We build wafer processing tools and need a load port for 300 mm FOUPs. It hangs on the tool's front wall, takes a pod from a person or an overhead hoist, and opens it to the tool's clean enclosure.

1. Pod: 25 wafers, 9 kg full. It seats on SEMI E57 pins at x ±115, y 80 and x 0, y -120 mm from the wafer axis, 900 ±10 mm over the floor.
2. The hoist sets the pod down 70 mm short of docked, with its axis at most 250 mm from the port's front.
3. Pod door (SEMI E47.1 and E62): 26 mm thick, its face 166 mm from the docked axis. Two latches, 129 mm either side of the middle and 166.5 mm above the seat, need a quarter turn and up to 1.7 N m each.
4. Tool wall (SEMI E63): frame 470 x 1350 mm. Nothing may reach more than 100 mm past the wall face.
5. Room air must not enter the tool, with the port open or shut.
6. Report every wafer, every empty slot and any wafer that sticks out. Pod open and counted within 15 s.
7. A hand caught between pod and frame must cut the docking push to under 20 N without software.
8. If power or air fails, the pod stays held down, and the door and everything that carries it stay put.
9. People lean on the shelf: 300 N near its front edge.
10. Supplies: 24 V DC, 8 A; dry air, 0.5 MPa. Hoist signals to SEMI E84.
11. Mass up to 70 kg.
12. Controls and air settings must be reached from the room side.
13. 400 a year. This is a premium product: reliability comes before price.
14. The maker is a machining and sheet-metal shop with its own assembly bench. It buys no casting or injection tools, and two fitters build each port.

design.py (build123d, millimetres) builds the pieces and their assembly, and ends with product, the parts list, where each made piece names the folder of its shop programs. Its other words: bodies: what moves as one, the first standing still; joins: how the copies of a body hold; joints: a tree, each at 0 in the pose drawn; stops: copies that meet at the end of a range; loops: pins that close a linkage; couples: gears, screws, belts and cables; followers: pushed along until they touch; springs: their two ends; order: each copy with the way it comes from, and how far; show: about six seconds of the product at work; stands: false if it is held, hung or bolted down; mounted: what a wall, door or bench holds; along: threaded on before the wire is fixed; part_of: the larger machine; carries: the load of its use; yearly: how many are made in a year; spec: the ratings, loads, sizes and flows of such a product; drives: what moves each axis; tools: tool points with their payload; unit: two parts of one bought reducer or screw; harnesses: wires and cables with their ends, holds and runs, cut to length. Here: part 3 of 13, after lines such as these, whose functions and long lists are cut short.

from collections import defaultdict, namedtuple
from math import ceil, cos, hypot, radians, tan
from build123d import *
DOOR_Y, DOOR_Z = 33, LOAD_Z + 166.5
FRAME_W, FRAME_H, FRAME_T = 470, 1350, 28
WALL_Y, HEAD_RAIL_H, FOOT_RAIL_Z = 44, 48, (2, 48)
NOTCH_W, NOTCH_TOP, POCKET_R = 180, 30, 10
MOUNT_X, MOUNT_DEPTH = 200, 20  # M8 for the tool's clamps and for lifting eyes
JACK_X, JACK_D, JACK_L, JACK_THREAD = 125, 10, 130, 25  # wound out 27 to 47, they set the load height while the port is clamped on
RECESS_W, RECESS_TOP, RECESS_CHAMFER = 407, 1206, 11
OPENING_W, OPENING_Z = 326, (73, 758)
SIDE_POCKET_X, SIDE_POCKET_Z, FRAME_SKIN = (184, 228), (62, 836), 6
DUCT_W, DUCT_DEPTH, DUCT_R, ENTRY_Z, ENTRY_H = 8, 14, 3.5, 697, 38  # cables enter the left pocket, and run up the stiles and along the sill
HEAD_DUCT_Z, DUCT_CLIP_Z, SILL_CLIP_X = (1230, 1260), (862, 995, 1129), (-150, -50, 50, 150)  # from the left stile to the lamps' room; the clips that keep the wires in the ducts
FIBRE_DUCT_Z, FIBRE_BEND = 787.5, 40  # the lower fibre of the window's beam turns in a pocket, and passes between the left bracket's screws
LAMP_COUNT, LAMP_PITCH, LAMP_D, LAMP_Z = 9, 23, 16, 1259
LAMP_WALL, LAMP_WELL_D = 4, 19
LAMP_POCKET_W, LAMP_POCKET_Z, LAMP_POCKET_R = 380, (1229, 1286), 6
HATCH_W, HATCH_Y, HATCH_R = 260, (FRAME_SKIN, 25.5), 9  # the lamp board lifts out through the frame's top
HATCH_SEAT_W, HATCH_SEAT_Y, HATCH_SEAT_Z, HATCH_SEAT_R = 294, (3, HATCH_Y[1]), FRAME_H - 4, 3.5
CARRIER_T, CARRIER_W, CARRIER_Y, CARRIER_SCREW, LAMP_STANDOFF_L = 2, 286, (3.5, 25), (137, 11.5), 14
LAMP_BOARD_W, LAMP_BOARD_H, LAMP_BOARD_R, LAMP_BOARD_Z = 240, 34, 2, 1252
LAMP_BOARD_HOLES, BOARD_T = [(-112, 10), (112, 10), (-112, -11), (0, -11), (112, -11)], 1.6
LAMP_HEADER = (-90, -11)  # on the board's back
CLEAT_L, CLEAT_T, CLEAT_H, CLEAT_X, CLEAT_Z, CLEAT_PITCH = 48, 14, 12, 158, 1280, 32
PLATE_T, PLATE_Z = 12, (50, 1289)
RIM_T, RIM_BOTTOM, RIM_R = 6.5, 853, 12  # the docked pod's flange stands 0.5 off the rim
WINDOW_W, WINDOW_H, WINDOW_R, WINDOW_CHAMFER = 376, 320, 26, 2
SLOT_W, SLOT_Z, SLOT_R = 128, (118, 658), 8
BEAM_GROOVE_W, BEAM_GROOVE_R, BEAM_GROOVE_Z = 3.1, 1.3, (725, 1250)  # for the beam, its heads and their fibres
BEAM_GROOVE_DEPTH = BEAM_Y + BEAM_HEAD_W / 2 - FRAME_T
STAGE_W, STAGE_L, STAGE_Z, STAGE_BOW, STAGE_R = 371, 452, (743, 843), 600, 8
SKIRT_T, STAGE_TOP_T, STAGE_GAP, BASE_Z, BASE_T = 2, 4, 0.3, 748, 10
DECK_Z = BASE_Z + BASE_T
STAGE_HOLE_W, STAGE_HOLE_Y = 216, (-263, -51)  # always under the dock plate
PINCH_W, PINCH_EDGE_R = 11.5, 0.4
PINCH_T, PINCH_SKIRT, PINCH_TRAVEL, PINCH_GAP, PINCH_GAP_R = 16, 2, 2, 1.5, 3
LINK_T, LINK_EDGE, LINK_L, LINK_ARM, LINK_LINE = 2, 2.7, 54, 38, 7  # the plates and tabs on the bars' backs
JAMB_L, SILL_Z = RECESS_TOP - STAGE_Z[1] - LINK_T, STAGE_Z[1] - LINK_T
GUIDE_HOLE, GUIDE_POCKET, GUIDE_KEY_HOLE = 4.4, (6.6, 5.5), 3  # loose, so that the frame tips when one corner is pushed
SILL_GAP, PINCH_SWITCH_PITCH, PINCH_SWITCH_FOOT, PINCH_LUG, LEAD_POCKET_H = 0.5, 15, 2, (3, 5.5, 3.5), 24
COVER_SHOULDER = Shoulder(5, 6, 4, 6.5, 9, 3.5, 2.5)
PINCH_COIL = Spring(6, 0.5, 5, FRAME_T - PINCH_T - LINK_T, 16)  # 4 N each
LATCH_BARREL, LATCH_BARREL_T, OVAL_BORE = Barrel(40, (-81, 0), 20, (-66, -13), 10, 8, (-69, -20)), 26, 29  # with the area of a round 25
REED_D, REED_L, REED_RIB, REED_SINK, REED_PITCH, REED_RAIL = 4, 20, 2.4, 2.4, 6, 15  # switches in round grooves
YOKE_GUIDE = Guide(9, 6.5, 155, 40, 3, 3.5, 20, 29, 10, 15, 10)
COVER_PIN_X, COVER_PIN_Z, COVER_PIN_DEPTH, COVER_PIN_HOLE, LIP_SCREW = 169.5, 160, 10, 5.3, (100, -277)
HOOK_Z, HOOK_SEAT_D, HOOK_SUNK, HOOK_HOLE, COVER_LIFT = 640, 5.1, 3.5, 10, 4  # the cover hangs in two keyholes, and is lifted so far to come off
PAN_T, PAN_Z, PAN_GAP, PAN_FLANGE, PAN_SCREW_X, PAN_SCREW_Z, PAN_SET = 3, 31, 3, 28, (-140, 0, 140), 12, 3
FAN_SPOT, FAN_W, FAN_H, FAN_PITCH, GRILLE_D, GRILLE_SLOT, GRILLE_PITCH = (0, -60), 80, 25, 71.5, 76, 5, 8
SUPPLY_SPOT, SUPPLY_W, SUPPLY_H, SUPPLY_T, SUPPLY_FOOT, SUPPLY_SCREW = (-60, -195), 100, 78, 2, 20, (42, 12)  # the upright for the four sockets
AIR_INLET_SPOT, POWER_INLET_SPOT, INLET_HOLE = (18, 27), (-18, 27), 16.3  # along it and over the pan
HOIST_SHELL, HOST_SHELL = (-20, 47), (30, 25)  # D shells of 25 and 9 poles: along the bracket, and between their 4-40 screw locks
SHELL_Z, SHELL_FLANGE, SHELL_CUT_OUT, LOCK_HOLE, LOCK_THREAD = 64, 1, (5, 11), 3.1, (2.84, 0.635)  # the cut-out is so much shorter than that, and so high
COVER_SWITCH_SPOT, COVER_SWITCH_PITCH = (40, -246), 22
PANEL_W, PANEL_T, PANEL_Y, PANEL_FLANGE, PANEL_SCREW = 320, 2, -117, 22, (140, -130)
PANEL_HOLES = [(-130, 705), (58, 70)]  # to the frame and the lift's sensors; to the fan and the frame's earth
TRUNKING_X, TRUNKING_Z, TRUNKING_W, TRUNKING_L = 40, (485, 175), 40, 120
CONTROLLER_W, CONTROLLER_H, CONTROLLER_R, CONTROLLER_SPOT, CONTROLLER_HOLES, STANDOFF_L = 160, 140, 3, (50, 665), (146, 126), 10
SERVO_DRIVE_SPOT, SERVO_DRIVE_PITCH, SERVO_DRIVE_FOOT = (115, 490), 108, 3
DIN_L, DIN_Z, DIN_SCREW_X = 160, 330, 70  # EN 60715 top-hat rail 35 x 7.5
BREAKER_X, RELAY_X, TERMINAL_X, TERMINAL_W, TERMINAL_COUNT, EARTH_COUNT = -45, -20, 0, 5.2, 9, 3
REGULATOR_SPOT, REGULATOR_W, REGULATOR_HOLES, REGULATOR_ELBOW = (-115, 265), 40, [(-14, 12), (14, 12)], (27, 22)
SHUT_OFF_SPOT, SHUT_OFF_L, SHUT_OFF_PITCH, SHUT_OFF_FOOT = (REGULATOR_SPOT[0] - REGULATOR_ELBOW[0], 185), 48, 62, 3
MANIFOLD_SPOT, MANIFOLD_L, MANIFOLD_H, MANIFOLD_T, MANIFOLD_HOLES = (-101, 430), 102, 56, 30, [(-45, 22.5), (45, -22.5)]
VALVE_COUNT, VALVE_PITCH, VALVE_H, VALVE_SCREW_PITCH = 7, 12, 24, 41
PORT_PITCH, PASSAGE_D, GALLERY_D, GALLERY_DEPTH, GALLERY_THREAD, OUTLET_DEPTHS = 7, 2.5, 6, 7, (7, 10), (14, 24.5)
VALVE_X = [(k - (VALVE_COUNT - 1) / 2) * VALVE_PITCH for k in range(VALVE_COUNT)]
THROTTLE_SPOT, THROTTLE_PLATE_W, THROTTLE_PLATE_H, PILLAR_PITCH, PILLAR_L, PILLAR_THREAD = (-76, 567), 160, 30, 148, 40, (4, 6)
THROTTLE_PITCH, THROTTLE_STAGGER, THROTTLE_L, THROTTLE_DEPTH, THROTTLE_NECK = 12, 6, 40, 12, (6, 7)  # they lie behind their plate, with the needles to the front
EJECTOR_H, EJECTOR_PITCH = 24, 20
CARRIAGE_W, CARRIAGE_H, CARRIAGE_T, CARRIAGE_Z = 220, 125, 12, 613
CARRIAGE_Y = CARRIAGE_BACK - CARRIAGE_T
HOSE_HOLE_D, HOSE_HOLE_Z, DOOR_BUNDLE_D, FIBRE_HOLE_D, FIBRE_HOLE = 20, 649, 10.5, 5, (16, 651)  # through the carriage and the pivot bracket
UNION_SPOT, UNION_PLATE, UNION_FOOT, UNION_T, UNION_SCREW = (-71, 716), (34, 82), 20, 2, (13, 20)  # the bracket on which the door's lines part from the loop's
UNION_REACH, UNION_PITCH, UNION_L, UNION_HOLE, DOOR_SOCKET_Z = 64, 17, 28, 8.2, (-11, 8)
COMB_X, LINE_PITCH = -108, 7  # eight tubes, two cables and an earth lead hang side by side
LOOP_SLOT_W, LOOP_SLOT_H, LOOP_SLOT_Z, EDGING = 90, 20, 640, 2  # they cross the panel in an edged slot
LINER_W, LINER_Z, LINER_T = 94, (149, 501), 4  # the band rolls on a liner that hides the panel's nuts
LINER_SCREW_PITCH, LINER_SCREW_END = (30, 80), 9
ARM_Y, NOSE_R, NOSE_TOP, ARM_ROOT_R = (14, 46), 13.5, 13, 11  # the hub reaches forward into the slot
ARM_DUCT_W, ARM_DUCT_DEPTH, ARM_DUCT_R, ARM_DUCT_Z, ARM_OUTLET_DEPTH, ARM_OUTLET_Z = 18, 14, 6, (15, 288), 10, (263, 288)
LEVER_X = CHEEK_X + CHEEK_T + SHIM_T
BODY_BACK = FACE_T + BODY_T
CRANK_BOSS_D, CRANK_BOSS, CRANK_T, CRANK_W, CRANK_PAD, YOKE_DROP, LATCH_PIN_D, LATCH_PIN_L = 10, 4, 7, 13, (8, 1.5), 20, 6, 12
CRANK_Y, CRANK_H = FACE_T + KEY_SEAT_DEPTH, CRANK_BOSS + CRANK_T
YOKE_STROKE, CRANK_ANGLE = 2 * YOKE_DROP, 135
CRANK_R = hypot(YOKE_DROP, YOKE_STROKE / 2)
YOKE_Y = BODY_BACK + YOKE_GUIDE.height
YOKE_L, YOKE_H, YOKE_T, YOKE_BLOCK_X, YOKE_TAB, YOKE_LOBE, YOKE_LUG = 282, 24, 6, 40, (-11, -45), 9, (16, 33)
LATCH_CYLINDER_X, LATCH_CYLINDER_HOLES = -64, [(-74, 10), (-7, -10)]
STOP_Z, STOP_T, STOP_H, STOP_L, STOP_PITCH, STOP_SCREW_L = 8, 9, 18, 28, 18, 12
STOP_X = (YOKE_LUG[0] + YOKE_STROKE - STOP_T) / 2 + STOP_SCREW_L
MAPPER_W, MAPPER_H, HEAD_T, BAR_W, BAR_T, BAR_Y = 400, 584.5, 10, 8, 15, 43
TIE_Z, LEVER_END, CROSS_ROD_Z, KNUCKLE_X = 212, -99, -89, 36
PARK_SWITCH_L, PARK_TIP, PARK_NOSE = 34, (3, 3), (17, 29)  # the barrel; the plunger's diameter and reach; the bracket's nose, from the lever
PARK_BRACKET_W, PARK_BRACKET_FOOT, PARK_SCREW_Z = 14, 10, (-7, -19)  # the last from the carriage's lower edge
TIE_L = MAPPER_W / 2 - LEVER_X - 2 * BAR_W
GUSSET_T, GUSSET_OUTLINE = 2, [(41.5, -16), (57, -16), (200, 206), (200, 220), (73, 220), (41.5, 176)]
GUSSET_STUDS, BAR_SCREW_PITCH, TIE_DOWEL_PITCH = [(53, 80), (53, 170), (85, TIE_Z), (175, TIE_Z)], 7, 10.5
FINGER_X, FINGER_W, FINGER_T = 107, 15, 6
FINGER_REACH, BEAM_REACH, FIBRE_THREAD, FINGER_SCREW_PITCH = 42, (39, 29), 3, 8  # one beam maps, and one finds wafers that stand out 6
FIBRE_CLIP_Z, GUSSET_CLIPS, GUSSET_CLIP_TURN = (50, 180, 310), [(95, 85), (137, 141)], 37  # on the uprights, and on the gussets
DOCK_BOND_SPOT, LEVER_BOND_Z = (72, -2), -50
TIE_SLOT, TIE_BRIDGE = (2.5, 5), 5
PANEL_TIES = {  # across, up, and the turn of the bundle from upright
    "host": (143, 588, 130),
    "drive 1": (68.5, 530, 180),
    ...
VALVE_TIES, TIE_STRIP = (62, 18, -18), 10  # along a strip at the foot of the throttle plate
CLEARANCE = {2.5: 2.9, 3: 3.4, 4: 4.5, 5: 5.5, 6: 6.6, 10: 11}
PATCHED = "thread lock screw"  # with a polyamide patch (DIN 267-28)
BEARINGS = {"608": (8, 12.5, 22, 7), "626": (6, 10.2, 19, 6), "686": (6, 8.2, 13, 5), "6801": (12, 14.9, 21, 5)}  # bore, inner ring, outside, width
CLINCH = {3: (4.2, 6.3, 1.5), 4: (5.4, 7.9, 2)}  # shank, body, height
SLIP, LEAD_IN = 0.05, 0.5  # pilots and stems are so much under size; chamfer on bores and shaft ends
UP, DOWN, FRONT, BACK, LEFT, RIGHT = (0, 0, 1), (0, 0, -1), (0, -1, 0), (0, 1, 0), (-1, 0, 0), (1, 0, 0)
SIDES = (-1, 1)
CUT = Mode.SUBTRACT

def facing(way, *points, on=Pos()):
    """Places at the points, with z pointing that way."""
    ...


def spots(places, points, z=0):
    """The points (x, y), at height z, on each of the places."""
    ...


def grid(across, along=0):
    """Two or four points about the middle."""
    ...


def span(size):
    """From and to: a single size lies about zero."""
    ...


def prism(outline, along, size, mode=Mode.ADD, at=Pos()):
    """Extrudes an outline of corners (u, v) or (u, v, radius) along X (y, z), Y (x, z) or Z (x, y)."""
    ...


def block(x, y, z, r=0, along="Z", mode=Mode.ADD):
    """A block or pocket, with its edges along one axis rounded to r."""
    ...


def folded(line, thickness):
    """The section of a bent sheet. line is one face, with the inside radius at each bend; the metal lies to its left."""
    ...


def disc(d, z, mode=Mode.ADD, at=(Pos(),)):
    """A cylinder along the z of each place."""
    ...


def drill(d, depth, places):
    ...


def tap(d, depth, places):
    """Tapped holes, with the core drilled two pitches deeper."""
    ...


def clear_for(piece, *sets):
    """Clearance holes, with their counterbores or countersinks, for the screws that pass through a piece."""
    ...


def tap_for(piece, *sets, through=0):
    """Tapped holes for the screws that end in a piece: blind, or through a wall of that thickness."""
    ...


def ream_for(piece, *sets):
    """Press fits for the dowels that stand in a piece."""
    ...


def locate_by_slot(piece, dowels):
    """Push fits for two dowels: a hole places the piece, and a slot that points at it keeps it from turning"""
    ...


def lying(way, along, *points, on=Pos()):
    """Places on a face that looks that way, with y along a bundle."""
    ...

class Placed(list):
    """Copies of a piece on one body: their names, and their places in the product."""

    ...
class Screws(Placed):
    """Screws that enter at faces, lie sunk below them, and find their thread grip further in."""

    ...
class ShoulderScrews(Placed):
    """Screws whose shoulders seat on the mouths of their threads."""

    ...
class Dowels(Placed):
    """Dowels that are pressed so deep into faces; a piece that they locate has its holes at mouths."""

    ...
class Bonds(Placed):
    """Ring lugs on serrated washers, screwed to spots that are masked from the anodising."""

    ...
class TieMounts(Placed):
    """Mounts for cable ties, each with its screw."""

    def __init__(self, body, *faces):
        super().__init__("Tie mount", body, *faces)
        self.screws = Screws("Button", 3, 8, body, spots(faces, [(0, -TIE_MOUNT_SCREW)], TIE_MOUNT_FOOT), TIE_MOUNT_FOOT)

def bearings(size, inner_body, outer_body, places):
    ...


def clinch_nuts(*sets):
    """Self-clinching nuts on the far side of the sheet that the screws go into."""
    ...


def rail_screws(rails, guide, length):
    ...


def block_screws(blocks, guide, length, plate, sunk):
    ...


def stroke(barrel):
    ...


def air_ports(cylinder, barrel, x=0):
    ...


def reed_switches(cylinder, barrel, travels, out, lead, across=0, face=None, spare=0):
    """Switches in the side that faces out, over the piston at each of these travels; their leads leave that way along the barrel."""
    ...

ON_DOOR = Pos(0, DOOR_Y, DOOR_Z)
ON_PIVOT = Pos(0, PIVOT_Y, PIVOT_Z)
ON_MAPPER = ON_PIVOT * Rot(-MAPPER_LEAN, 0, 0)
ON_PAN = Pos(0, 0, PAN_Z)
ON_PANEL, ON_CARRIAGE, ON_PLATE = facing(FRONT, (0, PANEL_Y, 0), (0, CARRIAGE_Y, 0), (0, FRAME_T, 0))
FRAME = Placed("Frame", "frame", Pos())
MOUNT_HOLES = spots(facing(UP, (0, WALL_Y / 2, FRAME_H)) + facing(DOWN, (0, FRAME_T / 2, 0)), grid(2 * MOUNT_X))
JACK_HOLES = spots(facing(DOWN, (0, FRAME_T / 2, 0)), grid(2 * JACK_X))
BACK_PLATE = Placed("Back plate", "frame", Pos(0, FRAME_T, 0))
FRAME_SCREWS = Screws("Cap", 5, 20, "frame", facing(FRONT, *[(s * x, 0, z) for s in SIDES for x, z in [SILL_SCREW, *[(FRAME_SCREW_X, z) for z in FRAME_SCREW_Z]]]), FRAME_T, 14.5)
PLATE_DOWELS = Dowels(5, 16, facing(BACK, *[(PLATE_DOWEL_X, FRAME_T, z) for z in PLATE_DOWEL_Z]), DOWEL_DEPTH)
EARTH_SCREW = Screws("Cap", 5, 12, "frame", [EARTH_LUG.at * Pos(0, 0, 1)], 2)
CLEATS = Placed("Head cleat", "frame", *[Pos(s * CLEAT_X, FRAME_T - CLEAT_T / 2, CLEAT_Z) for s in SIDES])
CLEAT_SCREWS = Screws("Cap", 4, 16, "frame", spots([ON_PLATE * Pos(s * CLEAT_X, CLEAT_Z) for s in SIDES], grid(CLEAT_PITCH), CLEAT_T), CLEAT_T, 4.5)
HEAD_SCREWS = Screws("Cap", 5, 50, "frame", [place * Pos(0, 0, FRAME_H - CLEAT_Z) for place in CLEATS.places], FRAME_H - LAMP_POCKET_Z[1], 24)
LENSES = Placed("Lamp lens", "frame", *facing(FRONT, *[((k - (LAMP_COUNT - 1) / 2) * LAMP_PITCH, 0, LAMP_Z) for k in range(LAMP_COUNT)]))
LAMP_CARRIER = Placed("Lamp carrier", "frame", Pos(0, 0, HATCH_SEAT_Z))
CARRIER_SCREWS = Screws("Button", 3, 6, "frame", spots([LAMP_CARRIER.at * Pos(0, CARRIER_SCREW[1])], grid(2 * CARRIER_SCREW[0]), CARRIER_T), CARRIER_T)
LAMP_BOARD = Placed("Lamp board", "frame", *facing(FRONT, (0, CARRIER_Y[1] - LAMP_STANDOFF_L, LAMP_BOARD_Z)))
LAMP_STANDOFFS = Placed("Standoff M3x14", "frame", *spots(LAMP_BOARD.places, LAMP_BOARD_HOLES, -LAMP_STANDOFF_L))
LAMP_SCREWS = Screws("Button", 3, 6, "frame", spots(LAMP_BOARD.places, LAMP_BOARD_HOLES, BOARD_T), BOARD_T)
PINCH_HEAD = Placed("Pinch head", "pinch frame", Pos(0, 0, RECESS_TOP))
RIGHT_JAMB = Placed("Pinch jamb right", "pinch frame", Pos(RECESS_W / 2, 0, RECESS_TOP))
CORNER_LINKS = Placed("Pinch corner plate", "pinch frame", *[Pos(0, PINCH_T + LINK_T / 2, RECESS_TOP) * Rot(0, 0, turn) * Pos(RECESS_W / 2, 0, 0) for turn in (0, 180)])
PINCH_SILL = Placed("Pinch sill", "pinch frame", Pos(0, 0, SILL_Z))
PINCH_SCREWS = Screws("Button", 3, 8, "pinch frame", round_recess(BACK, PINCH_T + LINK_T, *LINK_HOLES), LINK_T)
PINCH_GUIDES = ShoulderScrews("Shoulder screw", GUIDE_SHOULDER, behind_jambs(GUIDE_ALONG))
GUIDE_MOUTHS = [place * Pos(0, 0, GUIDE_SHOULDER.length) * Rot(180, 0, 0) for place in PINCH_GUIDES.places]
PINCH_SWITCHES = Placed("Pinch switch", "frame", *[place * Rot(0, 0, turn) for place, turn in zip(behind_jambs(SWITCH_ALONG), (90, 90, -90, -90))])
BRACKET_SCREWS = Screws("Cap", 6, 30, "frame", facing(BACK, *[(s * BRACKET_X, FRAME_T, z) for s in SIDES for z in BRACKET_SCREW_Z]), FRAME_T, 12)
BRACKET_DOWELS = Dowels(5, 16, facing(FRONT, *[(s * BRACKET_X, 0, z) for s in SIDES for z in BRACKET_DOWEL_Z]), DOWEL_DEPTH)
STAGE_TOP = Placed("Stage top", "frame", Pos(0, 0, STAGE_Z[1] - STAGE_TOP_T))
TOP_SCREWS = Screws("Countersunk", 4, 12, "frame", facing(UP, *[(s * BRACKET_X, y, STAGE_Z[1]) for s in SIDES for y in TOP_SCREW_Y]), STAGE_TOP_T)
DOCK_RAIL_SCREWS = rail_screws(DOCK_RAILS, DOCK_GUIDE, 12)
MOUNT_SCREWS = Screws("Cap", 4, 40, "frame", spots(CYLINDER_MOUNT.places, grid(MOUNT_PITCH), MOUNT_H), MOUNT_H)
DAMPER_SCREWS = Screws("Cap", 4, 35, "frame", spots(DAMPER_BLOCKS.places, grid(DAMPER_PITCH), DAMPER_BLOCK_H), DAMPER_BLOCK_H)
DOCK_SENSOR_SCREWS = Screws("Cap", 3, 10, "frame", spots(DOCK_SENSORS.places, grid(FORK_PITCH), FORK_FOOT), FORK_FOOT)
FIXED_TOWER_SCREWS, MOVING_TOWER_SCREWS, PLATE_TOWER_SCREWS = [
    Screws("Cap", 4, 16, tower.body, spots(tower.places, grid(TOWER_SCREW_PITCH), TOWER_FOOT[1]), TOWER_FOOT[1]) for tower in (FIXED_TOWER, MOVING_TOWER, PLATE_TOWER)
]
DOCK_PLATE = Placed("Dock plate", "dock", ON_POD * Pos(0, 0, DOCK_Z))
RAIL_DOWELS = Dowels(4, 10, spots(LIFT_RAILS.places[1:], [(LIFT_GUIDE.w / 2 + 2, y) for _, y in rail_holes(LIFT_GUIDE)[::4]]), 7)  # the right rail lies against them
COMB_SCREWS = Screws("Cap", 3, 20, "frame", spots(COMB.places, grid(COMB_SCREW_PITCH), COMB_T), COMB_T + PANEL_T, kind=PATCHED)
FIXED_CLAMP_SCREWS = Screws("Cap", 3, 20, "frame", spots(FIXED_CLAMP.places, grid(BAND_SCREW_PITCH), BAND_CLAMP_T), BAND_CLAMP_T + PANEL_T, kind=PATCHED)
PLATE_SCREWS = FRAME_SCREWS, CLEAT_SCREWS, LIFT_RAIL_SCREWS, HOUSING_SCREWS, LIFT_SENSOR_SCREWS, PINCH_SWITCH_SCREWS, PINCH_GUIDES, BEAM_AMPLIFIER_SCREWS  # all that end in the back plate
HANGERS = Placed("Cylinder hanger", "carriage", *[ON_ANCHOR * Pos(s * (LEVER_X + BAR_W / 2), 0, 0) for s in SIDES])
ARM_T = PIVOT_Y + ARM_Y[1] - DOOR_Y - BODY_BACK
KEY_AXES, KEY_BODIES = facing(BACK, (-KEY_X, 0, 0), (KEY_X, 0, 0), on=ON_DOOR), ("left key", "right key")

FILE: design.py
KEYS = [Placed("Latch key", body, axis) for body, axis in zip(KEY_BODIES, KEY_AXES)]
CRANKS = [Placed("Key crank", key.body, key.at * Pos(0, 0, CRANK_Y) * Rot(0, 0, CRANK_ANGLE)) for key in KEYS]
KEY_WASHERS = [Placed("Washer M4", crank.body, crank.at * Pos(0, 0, CRANK_H)) for crank in CRANKS]
KEY_NUTS = [Placed("Nut M4", washer.body, washer.at * Pos(0, 0, 0.8)) for washer in KEY_WASHERS]
KEY_BEARINGS = [bearings("626", key.body, "door", [key.at * Pos(0, 0, CRANK_Y - k * BEARINGS["626"][3]) for k in (1, 2)]) for key in KEYS]
CRANK_ROLLERS = [bearings("686", crank.body, f"{crank.body} roller", [crank.at * Pos(CRANK_R, 0, CRANK_H + CRANK_PAD[1])]) for crank in CRANKS]
CRANK_PINS = [Placed("Dowel 6x12", inner.body, inner.at * Pos(0, 0, BEARINGS["686"][3] - LATCH_PIN_L)) for inner, _ in CRANK_ROLLERS]
YOKE_RAIL = Placed("Yoke rail", "door", facing(BACK, (0, BODY_BACK, -YOKE_DROP), on=ON_DOOR)[0] * Rot(0, 0, -90))
YOKE_RAIL_SCREWS = rail_screws(YOKE_RAIL, YOKE_GUIDE, 8)
YOKE_BLOCKS = Placed("Yoke block", "yoke", *[YOKE_RAIL.at * Pos(0, s * YOKE_BLOCK_X - YOKE_DROP, 0) for s in SIDES])
YOKE = Placed("Yoke", "yoke", ON_DOOR * Pos(-YOKE_DROP, YOKE_Y, -YOKE_DROP))
YOKE_SCREWS = block_screws(YOKE_BLOCKS, YOKE_GUIDE, 6, YOKE_T, 3)
CLEVIS_PIN = Placed("Dowel 6x12", "yoke", *facing(BACK, (YOKE_TAB[0], (YOKE_T - LATCH_PIN_L) / 2, YOKE_TAB[1]), on=YOKE.at))
LATCH_CYLINDER = Placed("Latch cylinder", "door", *facing(RIGHT, (LATCH_CYLINDER_X, YOKE_Y + YOKE_T / 2, YOKE_TAB[1] - YOKE_DROP), on=ON_DOOR))
LATCH_ROD = Placed("Latch cylinder rod", "yoke", LATCH_CYLINDER.at)
LATCH_SCREWS = Screws("Cap", 5, 30, "door", facing(RIGHT, *[(LATCH_BARREL_T / 2, across, along) for along, across in LATCH_CYLINDER_HOLES], on=LATCH_CYLINDER.at), LATCH_BARREL_T, 5.5)
LATCH_PORTS = air_ports(LATCH_CYLINDER, LATCH_BARREL)
LATCH_SPARE = (stroke(LATCH_BARREL) - YOKE_STROKE) / 2  # at each end, so that the stop screws set the keys' angles
LATCH_REEDS = reed_switches(LATCH_CYLINDER, LATCH_BARREL, (0, YOKE_STROKE), BACK, UP, REED_PITCH, spare=LATCH_SPARE)
STOP_BLOCKS = Placed("Latch stop", "door", *facing(BACK, *[(s * STOP_X, BODY_BACK, STOP_Z) for s in SIDES], on=ON_DOOR))
STOP_BLOCK_SCREWS = Screws("Cap", 3, 20, "door", spots(STOP_BLOCKS.places, grid(0, STOP_PITCH), STOP_H), STOP_H, 3.5)
STOP_SCREWS = Screws("Set", 4, STOP_SCREW_L, "door", [facing((s, 0, 0), (s * (STOP_X + STOP_T / 2), YOKE_Y + YOKE_T / 2, STOP_Z), on=ON_DOOR)[0] for s in SIDES], 0)
STOP_NUTS = Placed("Thin nut M4", "door", *[face * Pos(0, 0, -STOP_T) * Rot(180, 0, 0) for face in STOP_SCREWS.faces])

# Mapper
ON_BARS = ON_MAPPER * Pos(0, BAR_Y, 0)
LEFT_LEVER = Placed("Mapper lever left", "mapper", ON_MAPPER * Pos(-LEVER_X, 0, 0))
RIGHT_LEVER = Placed("Mapper lever right", "mapper", ON_MAPPER * Pos(LEVER_X, 0, 0))
BOTH_SIDES = [ON_BARS, ON_BARS * Rot(0, 0, 180)]
TIES = Placed("Mapper tie", "mapper", *[side * Pos(LEVER_X + BAR_W, 0, TIE_Z) for side in BOTH_SIDES])
UPRIGHTS = Placed("Mapper upright", "mapper", *[side * Pos((MAPPER_W - BAR_W) / 2, 0, TIE_Z) for side in BOTH_SIDES])
MAPPER_HEAD = Placed("Mapper head", "mapper", ON_BARS * Pos(0, 0, MAPPER_H - HEAD_T))
FINGERS = Placed("Mapper finger", "mapper", *spots(MAPPER_HEAD.places, grid(2 * FINGER_X)))

FIBRE_HEADS = Placed("Fibre head", "mapper", *[facing((s, 0, 0), (0, -y, -FINGER_T / 2), on=p)[0] for s, p in zip(SIDES, FINGERS.places) for y in BEAM_REACH])
FIBRE_CLIPS = Placed("Fibre clip", "mapper", *facing(FRONT, *[(s * (MAPPER_W - BAR_W) / 2, -BAR_T / 2, TIE_Z + z) for s in (1, -1) for z in FIBRE_CLIP_Z], on=ON_BARS))
GUSSETS = Placed("Mapper gusset", "mapper", *[ON_BARS * Pos(0, (BAR_T + GUSSET_T) / 2, 0) * Rot(0, 0, turn) for turn in (0, 180)])
GUSSET_FIBRE_CLIPS = Placed("Fibre clip", "mapper", *[facing(FRONT, (s * x, BAR_T / 2, z), on=ON_BARS)[0] * Rot(0, 0, -s * GUSSET_CLIP_TURN) for s in (1, -1) for x, z in GUSSET_CLIPS])
STUDS = Placed("Flush stud M3x20", "mapper", *facing(FRONT, *[(s * x, BAR_T / 2 + GUSSET_T, z) for s in (1, -1) for x, z in GUSSET_STUDS], on=ON_BARS))
STUD_NUTS = Placed("Nut M3", "mapper", *[p * Pos(0, 0, GUSSET_T + BAR_T) for p in STUDS.places])
TIE_ENDS = [facing(way, (x, 0, 0), on=tie)[0] for tie in TIES.places for way, x in ((LEFT, 0), (RIGHT, TIE_L))]
TIE_DOWELS = Dowels(2.5, 12, spots(TIE_ENDS, grid(TIE_DOWEL_PITCH)), 6, "mapper")  # pressed into both bars of each joint, they keep the hoop from tipping, and earth it
LEVER_SCREWS, UPRIGHT_SCREWS = [Screws("Cap", 3, 12, "mapper", spots(TIE_ENDS[k::2], [(0, 0)], BAR_W), BAR_W, 3.2) for k in (0, 1)]
MAPPER_HEAD_SCREWS = Screws("Cap", 2.5, 12, "mapper", spots(MAPPER_HEAD.places, grid(MAPPER_W - BAR_W, BAR_SCREW_PITCH), HEAD_T), HEAD_T, 3)
FINGER_SCREWS = Screws("Cap", 2.5, 12, "mapper", spots(FINGERS.places, grid(FINGER_SCREW_PITCH), HEAD_T), HEAD_T, 3)
MAPPER_BOND = Bonds("mapper", [facing(RIGHT, (0, BAR_Y, LEVER_BOND_Z), on=LEFT_LEVER.at)[0] * Rot(0, 0, 90)])
PARK_TOUCH = (ON_BARS * Pos(-LEVER_X - BAR_W / 2, -BAR_T / 2, CROSS_ROD_Z)).position
PARK_BRACKET = Placed("Park switch bracket", "carriage", Pos(PARK_TOUCH.X, CARRIAGE_Y, CARRIAGE_Z))
PARK_BRACKET_SCREWS = Screws("Cap", 4, 20, "carriage", facing(BACK, *[(0, PARK_BRACKET_FOOT, z) for z in PARK_SCREW_Z], on=PARK_BRACKET.at), PARK_BRACKET_FOOT)
PARK_SWITCH = Placed("Park switch", "carriage", *facing(BACK, PARK_TOUCH))  # screwed in until it closes, then a third of a turn more, and locked
PARK_PLUNGER = Placed("Park switch plunger", "park switch", PARK_SWITCH.at)
PARK_NUT = Placed("Thin nut M8x1", "carriage", PARK_SWITCH.at * Pos(0, 0, -PARK_NOSE[1]) * Rot(180, 0, 0))

# Pedestal and controls
PEDESTAL_COVER = Placed("Pedestal cover", "frame", Pos())
COVER_PINS = Dowels(5, 16, facing(FRONT, *[(s * COVER_PIN_X, 0, COVER_PIN_Z) for s in SIDES]), COVER_PIN_DEPTH)
HOOK_FACES = facing(FRONT, *[(s * COVER_PIN_X, 0, HOOK_Z) for s in SIDES])
COVER_HOOKS = ShoulderScrews("Cover shoulder screw", COVER_SHOULDER, spots(HOOK_FACES, [(0, 0)], -HOOK_SUNK))
LIP_SCREWS = ShoulderScrews("Cover shoulder screw", COVER_SHOULDER, facing(DOWN, *[(s * LIP_SCREW[0], LIP_SCREW[1], BASE_Z + COVER_LIFT) for s in SIDES]))
PAN = Placed("Floor pan", "frame", ON_PAN)
PAN_SCREWS = Screws("Cap", 5, 12, "frame", facing(FRONT, *[(x, -PAN_T, PAN_SCREW_Z) for x in PAN_SCREW_X]), PAN_T)
FAN = Placed("Exhaust fan", "frame", ON_PAN * Pos(*FAN_SPOT))
FAN_ROTOR = Placed("Fan rotor", "fan", FAN.at)
FAN_SCREWS = Screws("Cap", 4, 30, "frame", spots(FAN.places, grid(FAN_PITCH, FAN_PITCH), FAN_H), FAN_H + PAN_T)
SUPPLY_BRACKET = Placed("Supply bracket", "frame", ON_PAN * Pos(*SUPPLY_SPOT))
SUPPLY_SCREWS = Screws("Button", 4, 8, "frame", spots(SUPPLY_BRACKET.places, [(-SUPPLY_SCREW[1], s * SUPPLY_SCREW[0]) for s in SIDES], SUPPLY_T), SUPPLY_T + PAN_T)
AIR_INLET = Placed("Air inlet", "frame", *facing(LEFT, (0, *AIR_INLET_SPOT), on=SUPPLY_BRACKET.at))
POWER_INLET = Placed("Power inlet", "frame", *facing(LEFT, (0, *POWER_INLET_SPOT), on=SUPPLY_BRACKET.at))
INLET_NUTS = Placed("Panel nut M16", "frame", AIR_INLET.at, POWER_INLET.at)
HOIST_SOCKET = Placed("Hoist socket", "frame", *facing(RIGHT, (SUPPLY_T, HOIST_SHELL[0], SHELL_Z), on=SUPPLY_BRACKET.at))  # SEMI E84
HOST_SOCKET = Placed("Host socket", "frame", *facing(RIGHT, (SUPPLY_T, HOST_SHELL[0], SHELL_Z), on=SUPPLY_BRACKET.at))  # RS-232 and the tool's stop loop
SCREW_LOCKS = Placed("Screw lock", "frame", *spots(HOIST_SOCKET.places, grid(HOIST_SHELL[1]), SHELL_FLANGE), *spots(HOST_SOCKET.places, grid(HOST_SHELL[1]), SHELL_FLANGE))
SCREW_LOCK_NUTS = Placed("Screw lock nut", "frame", *[place * Pos(0, 0, -SHELL_FLANGE - SUPPLY_T) * Rot(180, 0, 0) for place in SCREW_LOCKS.places])
COVER_SWITCH = Placed("Cover switch", "frame", ON_PAN * Pos(*COVER_SWITCH_SPOT))
COVER_SWITCH_SCREWS = Screws("Cap", 3, 16, "frame", spots(COVER_SWITCH.places, grid(COVER_SWITCH_PITCH), 10), 10 + PAN_T)
PANEL = Placed("Control panel", "frame", ON_PANEL)
PANEL_FOOT_SCREWS = Screws("Button", 4, 8, "frame", facing(UP, *[(s * PANEL_SCREW[0], PANEL_SCREW[1], PAN_Z + PANEL_T) for s in SIDES]), PANEL_T + PAN_T)
PANEL_TOP_SCREWS = Screws("Button", 4, 10, "frame", facing(DOWN, *[(s * PANEL_SCREW[0], PANEL_SCREW[1], BASE_Z - PANEL_T) for s in SIDES]), PANEL_T)
DECK_SCREWS = DOCK_RAIL_SCREWS, MOUNT_SCREWS, DAMPER_SCREWS, DOCK_SENSOR_SCREWS, FIXED_TOWER_SCREWS, LIP_SCREWS, PANEL_TOP_SCREWS  # all that end in the stage base
PANEL_GROMMETS = Placed("Grommet", "frame", *spots([ON_PANEL], PANEL_HOLES))
TRUNKING = Placed("Wiring duct", "frame", *spots([ON_PANEL], [(TRUNKING_X, z) for z in TRUNKING_Z]))
PAN_CLIP = Placed("Cable clip", "frame", ON_PAN * Pos(56, -48))
FLANGE_CLIPS = Placed("Cable clip", "frame", *lying(DOWN, LEFT, *[(x, PANEL_SCREW[1], BASE_Z - PANEL_T) for x in (55, -15)]))
PAN_NUTS, SWITCH_NUTS = clinch_nuts(FAN_SCREWS, PANEL_FOOT_SCREWS, SUPPLY_SCREWS), clinch_nuts(COVER_SWITCH_SCREWS)
CONTROLLER = Placed("Controller board", "frame", ON_PANEL * Pos(*CONTROLLER_SPOT, STANDOFF_L - PANEL_T))
STANDOFFS = Placed("Standoff M3x10", "frame", *spots(CONTROLLER.places, grid(*CONTROLLER_HOLES), -STANDOFF_L))
CONTROLLER_SCREWS = Screws("Button", 3, 6, "frame", spots(CONTROLLER.places, grid(*CONTROLLER_HOLES), BOARD_T), BOARD_T)
SERVO_DRIVE = Placed("Servo drive", "frame", ON_PANEL * Pos(*SERVO_DRIVE_SPOT))
SERVO_DRIVE_SCREWS = Screws("Button", 4, 8, "frame", spots(SERVO_DRIVE.places, grid(0, SERVO_DRIVE_PITCH), SERVO_DRIVE_FOOT), SERVO_DRIVE_FOOT + PANEL_T)
DIN_RAIL = Placed("DIN rail", "frame", ON_PANEL * Pos(0, DIN_Z))
DIN_SCREWS = Screws("Button", 4, 6, "frame", spots(DIN_RAIL.places, grid(2 * DIN_SCREW_X), 1), 1 + PANEL_T)
BREAKER = Placed("Circuit breaker", "frame", DIN_RAIL.at * Pos(BREAKER_X, 0))
RELAY = Placed("Stop relay", "frame", DIN_RAIL.at * Pos(RELAY_X, 0))
TERMINALS = Placed("Terminal", "frame", *[DIN_RAIL.at * Pos(TERMINAL_X + k * TERMINAL_W, 0) for k in range(TERMINAL_COUNT)])
EARTH_TERMINALS = Placed("Earth terminal", "frame", *[DIN_RAIL.at * Pos(TERMINAL_X + (TERMINAL_COUNT + k) * TERMINAL_W, 0) for k in range(EARTH_COUNT)])  # joined by the rail
END_BRACKETS = Placed("End bracket", "frame", *spots(DIN_RAIL.places, [(BREAKER_X - 12.1, 0), (TERMINAL_X + (TERMINAL_COUNT + EARTH_COUNT - 0.5) * TERMINAL_W + 3.1, 0)]))
REGULATOR = Placed("Filter regulator", "frame", ON_PANEL * Pos(*REGULATOR_SPOT))
REGULATOR_SCREWS = Screws("Cap", 4, 45, "frame", spots(REGULATOR.places, REGULATOR_HOLES, REGULATOR_W), REGULATOR_W + PANEL_T)
SHUT_OFF = Placed("Shut-off valve", "frame", ON_PANEL * Pos(*SHUT_OFF_SPOT))
SHUT_OFF_SCREWS = Screws("Button", 4, 8, "frame", spots(SHUT_OFF.places, grid(0, SHUT_OFF_PITCH), SHUT_OFF_FOOT), SHUT_OFF_FOOT + PANEL_T)
MANIFOLD = Placed("Manifold", "frame", ON_PANEL * Pos(*MANIFOLD_SPOT))
MANIFOLD_SCREWS = Screws("Cap", 4, 35, "frame", spots(MANIFOLD.places, MANIFOLD_HOLES, MANIFOLD_T), MANIFOLD_T + PANEL_T)
VALVE_SEATS = spots(MANIFOLD.places, [(x, 0) for x in VALVE_X], MANIFOLD_T)
VALVES = Placed("Solenoid valve", "frame", VALVE_SEATS[1], *VALVE_SEATS[3:5])
EJECTOR_VALVE = Placed("Ejector valve", "frame", VALVE_SEATS[0])
BALANCING_VALVES = Placed("Balancing valve", "frame", VALVE_SEATS[2], VALVE_SEATS[5])  # at rest they fill both sides, so that a rod that is freed starts against a cushion
LOCK_VALVE = Placed("Lock valve", "frame", VALVE_SEATS[6])  # it frees the dock's rod or the door's; at rest it vents both locks
VALVE_SCREWS = Screws("Cap", 2.5, 30, "frame", spots(VALVE_SEATS, grid(0, VALVE_SCREW_PITCH), VALVE_H), VALVE_H)
# From the left: ejector, latch, door swing, mapper, clamp, dock, rod locks. The ejector's second outlet is plugged.
OUTLETS = facing(BACK, *[(x, MANIFOLD_H / 2, MANIFOLD_T - depth) for x in VALVE_X for depth in OUTLET_DEPTHS], on=MANIFOLD.at)
GALLERY_ENDS = [facing((s, 0, 0), *[(s * MANIFOLD_L / 2, k * PORT_PITCH, MANIFOLD_T - GALLERY_DEPTH) for k in (0, -2, 2)], on=MANIFOLD.at) for s in SIDES]
MANIFOLD_PORTS = Placed("Push-in fitting", "frame", OUTLETS[0], *OUTLETS[2:-2])
LOCK_OUTLETS = Placed("Push-in fitting", "frame", *OUTLETS[-2:])
SUPPLY_PORT = Placed("Supply fitting", "frame", GALLERY_ENDS[1][0])
PORT_PLUG = Placed("Port plug", "frame", OUTLETS[1])
GALLERY_PLUGS = Placed("Gallery plug", "frame", GALLERY_ENDS[0][0], *GALLERY_ENDS[1][1:])
SILENCERS = Placed("Silencer", "frame", *GALLERY_ENDS[0][1:])
THROTTLE_PLATE = Placed("Throttle plate", "frame", ON_PANEL * Pos(*THROTTLE_SPOT, PILLAR_L))
PILLARS = Placed("Pillar", "frame", *spots(THROTTLE_PLATE.places, grid(PILLAR_PITCH), -PILLAR_L))
PILLAR_NUTS = Placed("Clinch nut M4", "frame", *[place * Pos(0, 0, -PANEL_T) * Rot(180, 0, 0) for place in PILLARS.places])
PILLAR_SCREWS = Screws("Button", 4, 8, "frame", spots(THROTTLE_PLATE.places, grid(PILLAR_PITCH), PANEL_T), PANEL_T)
# One unit lies in each outlet's tube, in the same order; the locks have none, and so set at once.
IN_LINE = spots(THROTTLE_PLATE.places, [((k - len(MANIFOLD_PORTS) // 2) * THROTTLE_PITCH, k and (-1) ** k * THROTTLE_STAGGER) for k in range(len(MANIFOLD_PORTS))])
EJECTOR = Placed("Vacuum ejector", "frame", IN_LINE[0])  # it exhausts into the pedestal, which the fan empties at the floor
EJECTOR_SCREWS = Screws("Button", 3, 8, "frame", spots(EJECTOR.places, grid(0, EJECTOR_PITCH), PANEL_T), PANEL_T)
LATCH_REDUCER = Placed("Latch reducer", "frame", IN_LINE[1])  # a key that sticks stalls the cylinder at 4.1 N m, or 5.9 at mid turn
THROTTLES = Placed("Exhaust throttle", "frame", *IN_LINE[2:])
THROTTLE_NUTS = Placed("Thin nut M6", "frame", *spots(IN_LINE[1:], [(0, 0)], PANEL_T))

# Ways and holds of the wiring
LINER = Placed("Loop liner", "frame", *lying(BACK, UP, (COMB_X, PANEL_Y + PANEL_T, 0)))
LINER_HOLES = [(x, z - s * LINER_SCREW_END) for s, z, pitch in zip(SIDES, LINER_Z, LINER_SCREW_PITCH) for x in span(pitch)]
LINER_SCREWS = Screws("Button", 4, 10, "frame", spots(LINER.places, LINER_HOLES, LINER_T), LINER_T + PANEL_T, kind=PATCHED)
PANEL_NUTS, COMB_NUTS = clinch_nuts(SERVO_DRIVE_SCREWS, DIN_SCREWS, REGULATOR_SCREWS, SHUT_OFF_SCREWS, MANIFOLD_SCREWS, LINER_SCREWS), clinch_nuts(FIXED_CLAMP_SCREWS, COMB_SCREWS)
SLOT_GROMMET = Placed("Slot grommet", "frame", ON_PANEL * Pos(COMB_X, LOOP_SLOT_Z))
PANEL_BRIDGES = {name: ON_PANEL * Pos(x, z) * Rot(0, 0, turn) for name, (x, z, turn) in PANEL_TIES.items()}
VALVE_BRIDGES = [THROTTLE_PLATE.at * Pos(x, (TIE_BRIDGE - THROTTLE_PLATE_H) / 2 - TIE_STRIP, PANEL_T) * Rot(0, 0, 90) for x in VALVE_TIES]
UNION_BRACKET = Placed("Union bracket", "carriage", ON_CARRIAGE * Pos(*UNION_SPOT))
UNION_BRACKET_SCREWS = Screws("Button", 4, 8, "carriage", spots(UNION_BRACKET.places, [(UNION_SCREW[0], y) for y in span(UNION_SCREW[1])], UNION_T), UNION_T)
UNION_SEATS = facing(LEFT, *[(0, y, UNION_REACH + z) for y, z in grid(UNION_PITCH, UNION_PITCH)], on=UNION_BRACKET.at)
UNIONS = Placed("Bulkhead union", "carriage", UNION_SEATS[2], *UNION_SEATS[:2])  # vacuum, latch A, latch B
DOOR_SOCKET = Placed("Door socket", "carriage", UNION_SEATS[3])
UNION_NUTS = Placed("Thin nut M8x1", "carriage", *UNION_SEATS)
DOOR_GROMMET = Placed("Split grommet", "carriage", ON_CARRIAGE * Pos(0, HOSE_HOLE_Z))
FIBRE_HOLES = spots([ON_CARRIAGE], [(s * FIBRE_HOLE[0], FIBRE_HOLE[1]) for s in (1, -1)])
FIBRE_GROMMETS = Placed("Fibre grommet", "carriage", *FIBRE_HOLES)
POCKET_CLIP = Placed("Cable clip", "frame", *lying(BACK, UP, (-206, FRAME_SKIN, 735)))
HEAD_CLIP = Placed("Duct clip", "frame", *lying(BACK, RIGHT, (-180, FRAME_SKIN, 1237)))
PLATE_TIES = TieMounts("frame", *lying(FRONT, DOWN, *[(x, FRAME_T, z) for x, z in ((-146, 705), (-151, 575), (-151, 440), (-151, 305))]))
ROOF_TIES = TieMounts("frame", *lying(DOWN, LEFT, *[(x, -162, BASE_Z) for x in (35, 0, -40, -80)]))
REAR_TIES = TieMounts("frame", *lying(DOWN, BACK, *[(x, -55, BASE_Z) for x in (-156, -142)]))
DECK_TIES = TieMounts(
    "frame",
    *lying(UP, BACK, (-130, -90, DECK_Z)),
    *lying(UP, RIGHT, (-70, -16, DECK_Z), (65, -16, DECK_Z)),
    *lying(UP, FRONT, *[(x, y, DECK_Z) for x, y in ((152, -80), (152, -165), (-116, -245), (-95, -385))]),
)
DOCK_TIES = TieMounts("dock", *lying(DOWN, FRONT, (68, -30, 0), on=DOCK_PLATE.at))
CARRIAGE_TIES = TieMounts("carriage", *lying(FRONT, RIGHT, (-48, CARRIAGE_Y, 688), (8, CARRIAGE_Y, 620)), *lying(FRONT, UP, (40, CARRIAGE_Y, 640)))
HANGER_TIES = TieMounts("carriage", *lying(LEFT, (0, 1, 1), (LEVER_X, -52, 604)))
HANGER_TIE_MOUTH = [HANGERS.places[1].inverse() * HANGER_TIES.screws.mouths[0]]
ARM_TIES = TieMounts("door", *lying(FRONT, UP, *[(0, ARM_Y[1] - ARM_T + ARM_DUCT_DEPTH, z) for z in (95, 205)], on=ON_PIVOT))
DOOR_TIES = TieMounts("door", *lying(BACK, (1, 0, 1), (46, BODY_BACK, -76), on=ON_DOOR))


# ---------------------------------------------------------------- Frame


def pod_opening():
    """Across, through and up: the opening that the pinch frame lines."""
    margin = PINCH_W + PINCH_GAP
    return RECESS_W + 2 * margin, (0, FRAME_T), (SILL_Z - PINCH_GAP, RECESS_TOP + margin)


def frame_ducts():
    """Across and up, for the cable ducts in the frame's back"""
    (inner, outer), sill = SIDE_POCKET_X, SIDE_POCKET_Z[1]
    lead_pockets = [tuple(switch.position.Z + end for end in span(LEAD_POCKET_H)) for switch in PINCH_SWITCHES.places[:2]]
    for s, top in zip(SIDES, (HEAD_DUCT_Z[1], lead_pockets[1][1])):
        yield (s * (outer - DUCT_W), s * outer), (sill - 2 * POCKET_R, top)
        for z in lead_pockets:
            yield (s * (RECESS_W / 2 + LINK_LINE), s * outer), z
    yield (-inner, -outer), HEAD_DUCT_Z
    yield RECESS_W, (sill - DUCT_W, sill)
    yield (-FIBRE_BEND, DUCT_W / 2), (FIBRE_DUCT_Z - DUCT_W / 2, sill)
    yield (-inner - DUCT_W, 0), tuple(FIBRE_DUCT_Z + end for end in span(DUCT_W))
    yield (-inner - DUCT_W, DUCT_W - OPENING_W / 2), (ENTRY_Z - ENTRY_H / 2, ENTRY_Z + ENTRY_H / 2)


def make_frame():
    with BuildPart() as frame:
        block(FRAME_W, (0, FRAME_T), (0, FRAME_H))
        block(FRAME_W, (FRAME_T, WALL_Y), (FRAME_H - HEAD_RAIL_H, FRAME_H))
        block(FRAME_W, (FRAME_T, WALL_Y), FOOT_RAIL_Z)
        block(NOTCH_W, (FRAME_T, WALL_Y), (-POCKET_R, NOTCH_TOP), POCKET_R, "Y", CUT)  # sits on the tool's datum block (SEMI E63)
        block(*pod_opening(), PINCH_GAP_R, "Y", CUT)
        # Drive opening, lightening pockets and the lamps' room
        block(OPENING_W, (0, FRAME_T), OPENING_Z, POCKET_R, "Y", CUT)
        for s in SIDES:
            block((s * SIDE_POCKET_X[0], s * SIDE_POCKET_X[1]), (FRAME_SKIN, FRAME_T), SIDE_POCKET_Z, POCKET_R, "Y", CUT)
        block(LAMP_POCKET_W, (FRAME_SKIN, FRAME_T), LAMP_POCKET_Z, LAMP_POCKET_R, "Y", CUT)
        block(HATCH_W, HATCH_Y, (LAMP_Z, FRAME_H), HATCH_R, mode=CUT)
        block(HATCH_SEAT_W, HATCH_SEAT_Y, (HATCH_SEAT_Z, FRAME_H), HATCH_SEAT_R, mode=CUT)
        for x, z in frame_ducts():
            block(x, (FRAME_T - DUCT_DEPTH, FRAME_T), z, DUCT_R, "Y", CUT)
        drill(LAMP_D, LAMP_WALL, LENSES.places)
        disc(LAMP_WELL_D, (-FRAME_SKIN, -LAMP_WALL), CUT, LENSES.places)
        ream_for(FRAME, COVER_PINS, PLATE_DOWELS, BRACKET_DOWELS)
        drill(HOOK_SEAT_D, HOOK_SUNK, HOOK_FACES)
        tap(8, MOUNT_DEPTH, MOUNT_HOLES)
        drill(JACK_D, OPENING_Z[0], JACK_HOLES)
        drill(CLEARANCE[JACK_D], OPENING_Z[0] - JACK_THREAD, JACK_HOLES)
        clear_for(FRAME, FRAME_SCREWS, HEAD_SCREWS, BRACKET_SCREWS)
        tap_for(FRAME, CARRIER_SCREWS, PAN_SCREWS, EARTH_SCREW, COVER_HOOKS)
    return frame.part

def make_back_plate():
    """Carries the rim that the pod docks against, and the lift."""
    with BuildPart() as plate:
        block(FRAME_W, (0, PLATE_T), PLATE_Z)
        block(WINDOW_W, (0, PLATE_T), (DOOR_Z - WINDOW_H / 2, DOOR_Z + WINDOW_H / 2), WINDOW_R, "Y", CUT)
        chamfer(plate.faces().sort_by(Axis.Y)[-1].inner_wires()[0].edges(), WINDOW_CHAMFER)
        block(RECESS_W, (0, PLATE_T - RIM_T), (RIM_BOTTOM, RECESS_TOP), RIM_R, "Y", CUT)
        block(SLOT_W, (0, PLATE_T), SLOT_Z, SLOT_R, "Y", CUT)
        block(BEAM_GROOVE_W, (0, BEAM_GROOVE_DEPTH), BEAM_GROOVE_Z, BEAM_GROOVE_R, "Y", CUT)
        locate_by_slot(BACK_PLATE, PLATE_DOWELS)
        ream_for(BACK_PLATE, RAIL_DOWELS)
        tap_for(BACK_PLATE, *PLATE_SCREWS, PLATE_TIES.screws)
    return plate.part


def make_head_cleat():
    """Ties the top of the back plate to the frame"""
    with BuildPart() as cleat:
        block(CLEAT_L, CLEAT_T, CLEAT_H)
        clear_for(CLEATS, CLEAT_SCREWS)
        tap_for(CLEATS, HEAD_SCREWS, through=CLEAT_H)
    return cleat.part


def make_lamp_lens():
    with BuildPart() as lens:
        disc(LAMP_D - 2 * SLIP, (-LAMP_WALL, 1))
        chamfer(lens.edges().sort_by(Axis.Z)[-1], 0.8)
        disc(LAMP_WELL_D - 1, (-FRAME_SKIN, -LAMP_WALL))
    return lens.part


def make_lamp_carrier():
    """Hangs the lamp board behind the lenses; its flange is the hatch's lid"""
    (front, back), foot = CARRIER_Y, LAMP_BOARD_Z - LAMP_BOARD_H / 2 - HATCH_SEAT_Z
    x, z = LAMP_HEADER[0], LAMP_BOARD_Z - HATCH_SEAT_Z
    with BuildPart() as carrier:
        prism(folded([(back, foot), (back, CARRIER_T, CARRIER_T), (front, CARRIER_T)], CARRIER_T), "X", LAMP_BOARD_W)
        block(CARRIER_W, (front, back - 3 * CARRIER_T), (0, CARRIER_T), 2)
        block((x - 16, x + 12), CARRIER_Y, (foot - POCKET_R, z), 3, "Y", CUT)  # for the plug and its leads
        disc(CLINCH[3][0], (0, CARRIER_T), CUT, LAMP_CARRIER.local(LAMP_STANDOFFS.places))
        clear_for(LAMP_CARRIER, CARRIER_SCREWS)
    return carrier.part


def make_lamp_board():
    with BuildPart() as board:
        block(LAMP_BOARD_W, LAMP_BOARD_H, (0, BOARD_T), LAMP_BOARD_R)
        drill(3.2, BOARD_T, LAMP_BOARD.local(LAMP_SCREWS.faces))
    return board.part


# ---------------------------------------------------------------- Pinch frame


def pinch_section():
    """Corners (outward, y) of the extrusion. Its skirt lines the recess, and lands on the back plate at the end of its travel."""
    tip, r = FRAME_T - PINCH_TRAVEL, PINCH_EDGE_R
    return [(0, RECESS_CHAMFER), (RECESS_CHAMFER, 0), (PINCH_W, 0), (PINCH_W, PINCH_T, r), (PINCH_SKIRT, PINCH_T, r), (PINCH_SKIRT, tip, r), (0, tip, r)]


def make_pinch_head():
    with BuildPart() as head:
        prism([(y, out, *radius) for out, y, *radius in pinch_section()], "X", RECESS_W + 2 * PINCH_W)
        for s in SIDES:
            inner, outer = s * RECESS_W / 2, s * (RECESS_W / 2 + PINCH_W)
            prism([(inner, 0), (outer, 0), (outer, PINCH_W)], "Y", (0, FRAME_T), CUT)
        tap_for(PINCH_HEAD, PINCH_SCREWS)
    return head.part


def make_pinch_jamb_right():
    with BuildPart() as jamb:
        prism(pinch_section(), "Z", (-JAMB_L, PINCH_W))
        prism([(0, 0), (PINCH_W, PINCH_W), (0, PINCH_W)], "Y", (0, FRAME_T), CUT)
        tap_for(RIGHT_JAMB, PINCH_SCREWS)
        # The shoulder screws' heads lie in pockets, and are turned through holes for the key
        drill(*GUIDE_POCKET, RIGHT_JAMB.local(GUIDE_MOUTHS))
        drill(GUIDE_KEY_HOLE, PINCH_T, RIGHT_JAMB.local(GUIDE_MOUTHS))
    return jamb.part


def make_pinch_jamb_left():
    with BuildPart() as jamb:
        mirror(make_pinch_jamb_right(), Plane.YZ)
    return jamb.part


def make_pinch_corner_plate():
    """Joins a mitre, slides on a shoulder screw and lies on a switch"""
    outline = [(LINK_EDGE, -LINK_L), (PINCH_W, -LINK_L), (PINCH_W, PINCH_W), (-LINK_ARM, PINCH_W), (-LINK_ARM, LINK_EDGE), (LINK_EDGE, LINK_EDGE)]
    with BuildPart() as plate:
        prism([(x, z, 1) for x, z in outline], "Y", LINK_T)
        disc(GUIDE_HOLE, (0, FRAME_T), CUT, CORNER_LINKS.local(PINCH_GUIDES.places))
        clear_for(CORNER_LINKS, PINCH_SCREWS)
    return plate.part


def make_pinch_sill():
    """Its lip faces the dock plate's edge. Its tabs join the jambs, slide on the lower shoulder screws and lie on the switches"""
    lip, tab = FRAME_T - PINCH_TRAVEL, PINCH_T + LINK_T
    with BuildPart() as sill:
        block(RECESS_W + 2 * PINCH_W, (SILL_GAP, tab - 3 * LINK_T), (0, LINK_T))
        prism(folded([(SILL_GAP, 0), (lip, 0, LINK_T), (lip, RIM_BOTTOM - SILL_Z)], LINK_T), "X", RECESS_W - 2 * SILL_GAP)
        for s in SIDES:
            across = (s * (RECESS_W / 2 + LINK_EDGE), s * (RECESS_W / 2 + PINCH_W))
            prism(folded([(SILL_GAP, 0), (tab, 0, LINK_T), (tab, 2 * LINK_T + LINK_L)], LINK_T), "X", across)
        disc(GUIDE_HOLE, (0, FRAME_T), CUT, PINCH_SILL.local(PINCH_GUIDES.places))
        clear_for(PINCH_SILL, PINCH_SCREWS)
    return sill.part


def make_spring(coil):
    """The room of a coil spring, as fitted."""
    return make_ring(coil.d - 2 * coil.wire, coil.d, coil.fitted)


def make_pinch_spring():
    return make_spring(PINCH_COIL)


# ---------------------------------------------------------------- Stage and dock


def bowed(width, y, z, bow, corner, mode=Mode.ADD):
    """A plate with an arc for its front edge."""
    with BuildSketch(Plane.XY.offset(z[0])) as plan:
        with Locations((0, y[0])):
            Rectangle(width, y[1] - y[0], align=(Align.CENTER, Align.MIN))
            Circle(bow, align=(Align.CENTER, Align.MIN), mode=Mode.INTERSECT)
        fillet(plan.vertices().group_by(Axis.Y)[0], corner)
    extrude(plan.sketch, z[1] - z[0], mode=mode)


def stage_plan(inset, height, mode=Mode.ADD):
    bowed(STAGE_W - 2 * inset, (inset - STAGE_L, -STAGE_GAP), (0, height), STAGE_BOW - inset, STAGE_R - inset, mode)


def make_stage_skirt():
    with BuildPart() as skirt:
        stage_plan(0, STAGE_Z[1] - STAGE_Z[0])
        stage_plan(SKIRT_T, STAGE_Z[1] - STAGE_Z[0], CUT)
    return skirt.part


def make_stage_top():
    with BuildPart() as top:
        stage_plan(SKIRT_T, STAGE_TOP_T)
        block(STAGE_HOLE_W, STAGE_HOLE_Y, (0, STAGE_TOP_T), 8, mode=CUT)
        clear_for(STAGE_TOP, TOP_SCREWS)
    return top.part
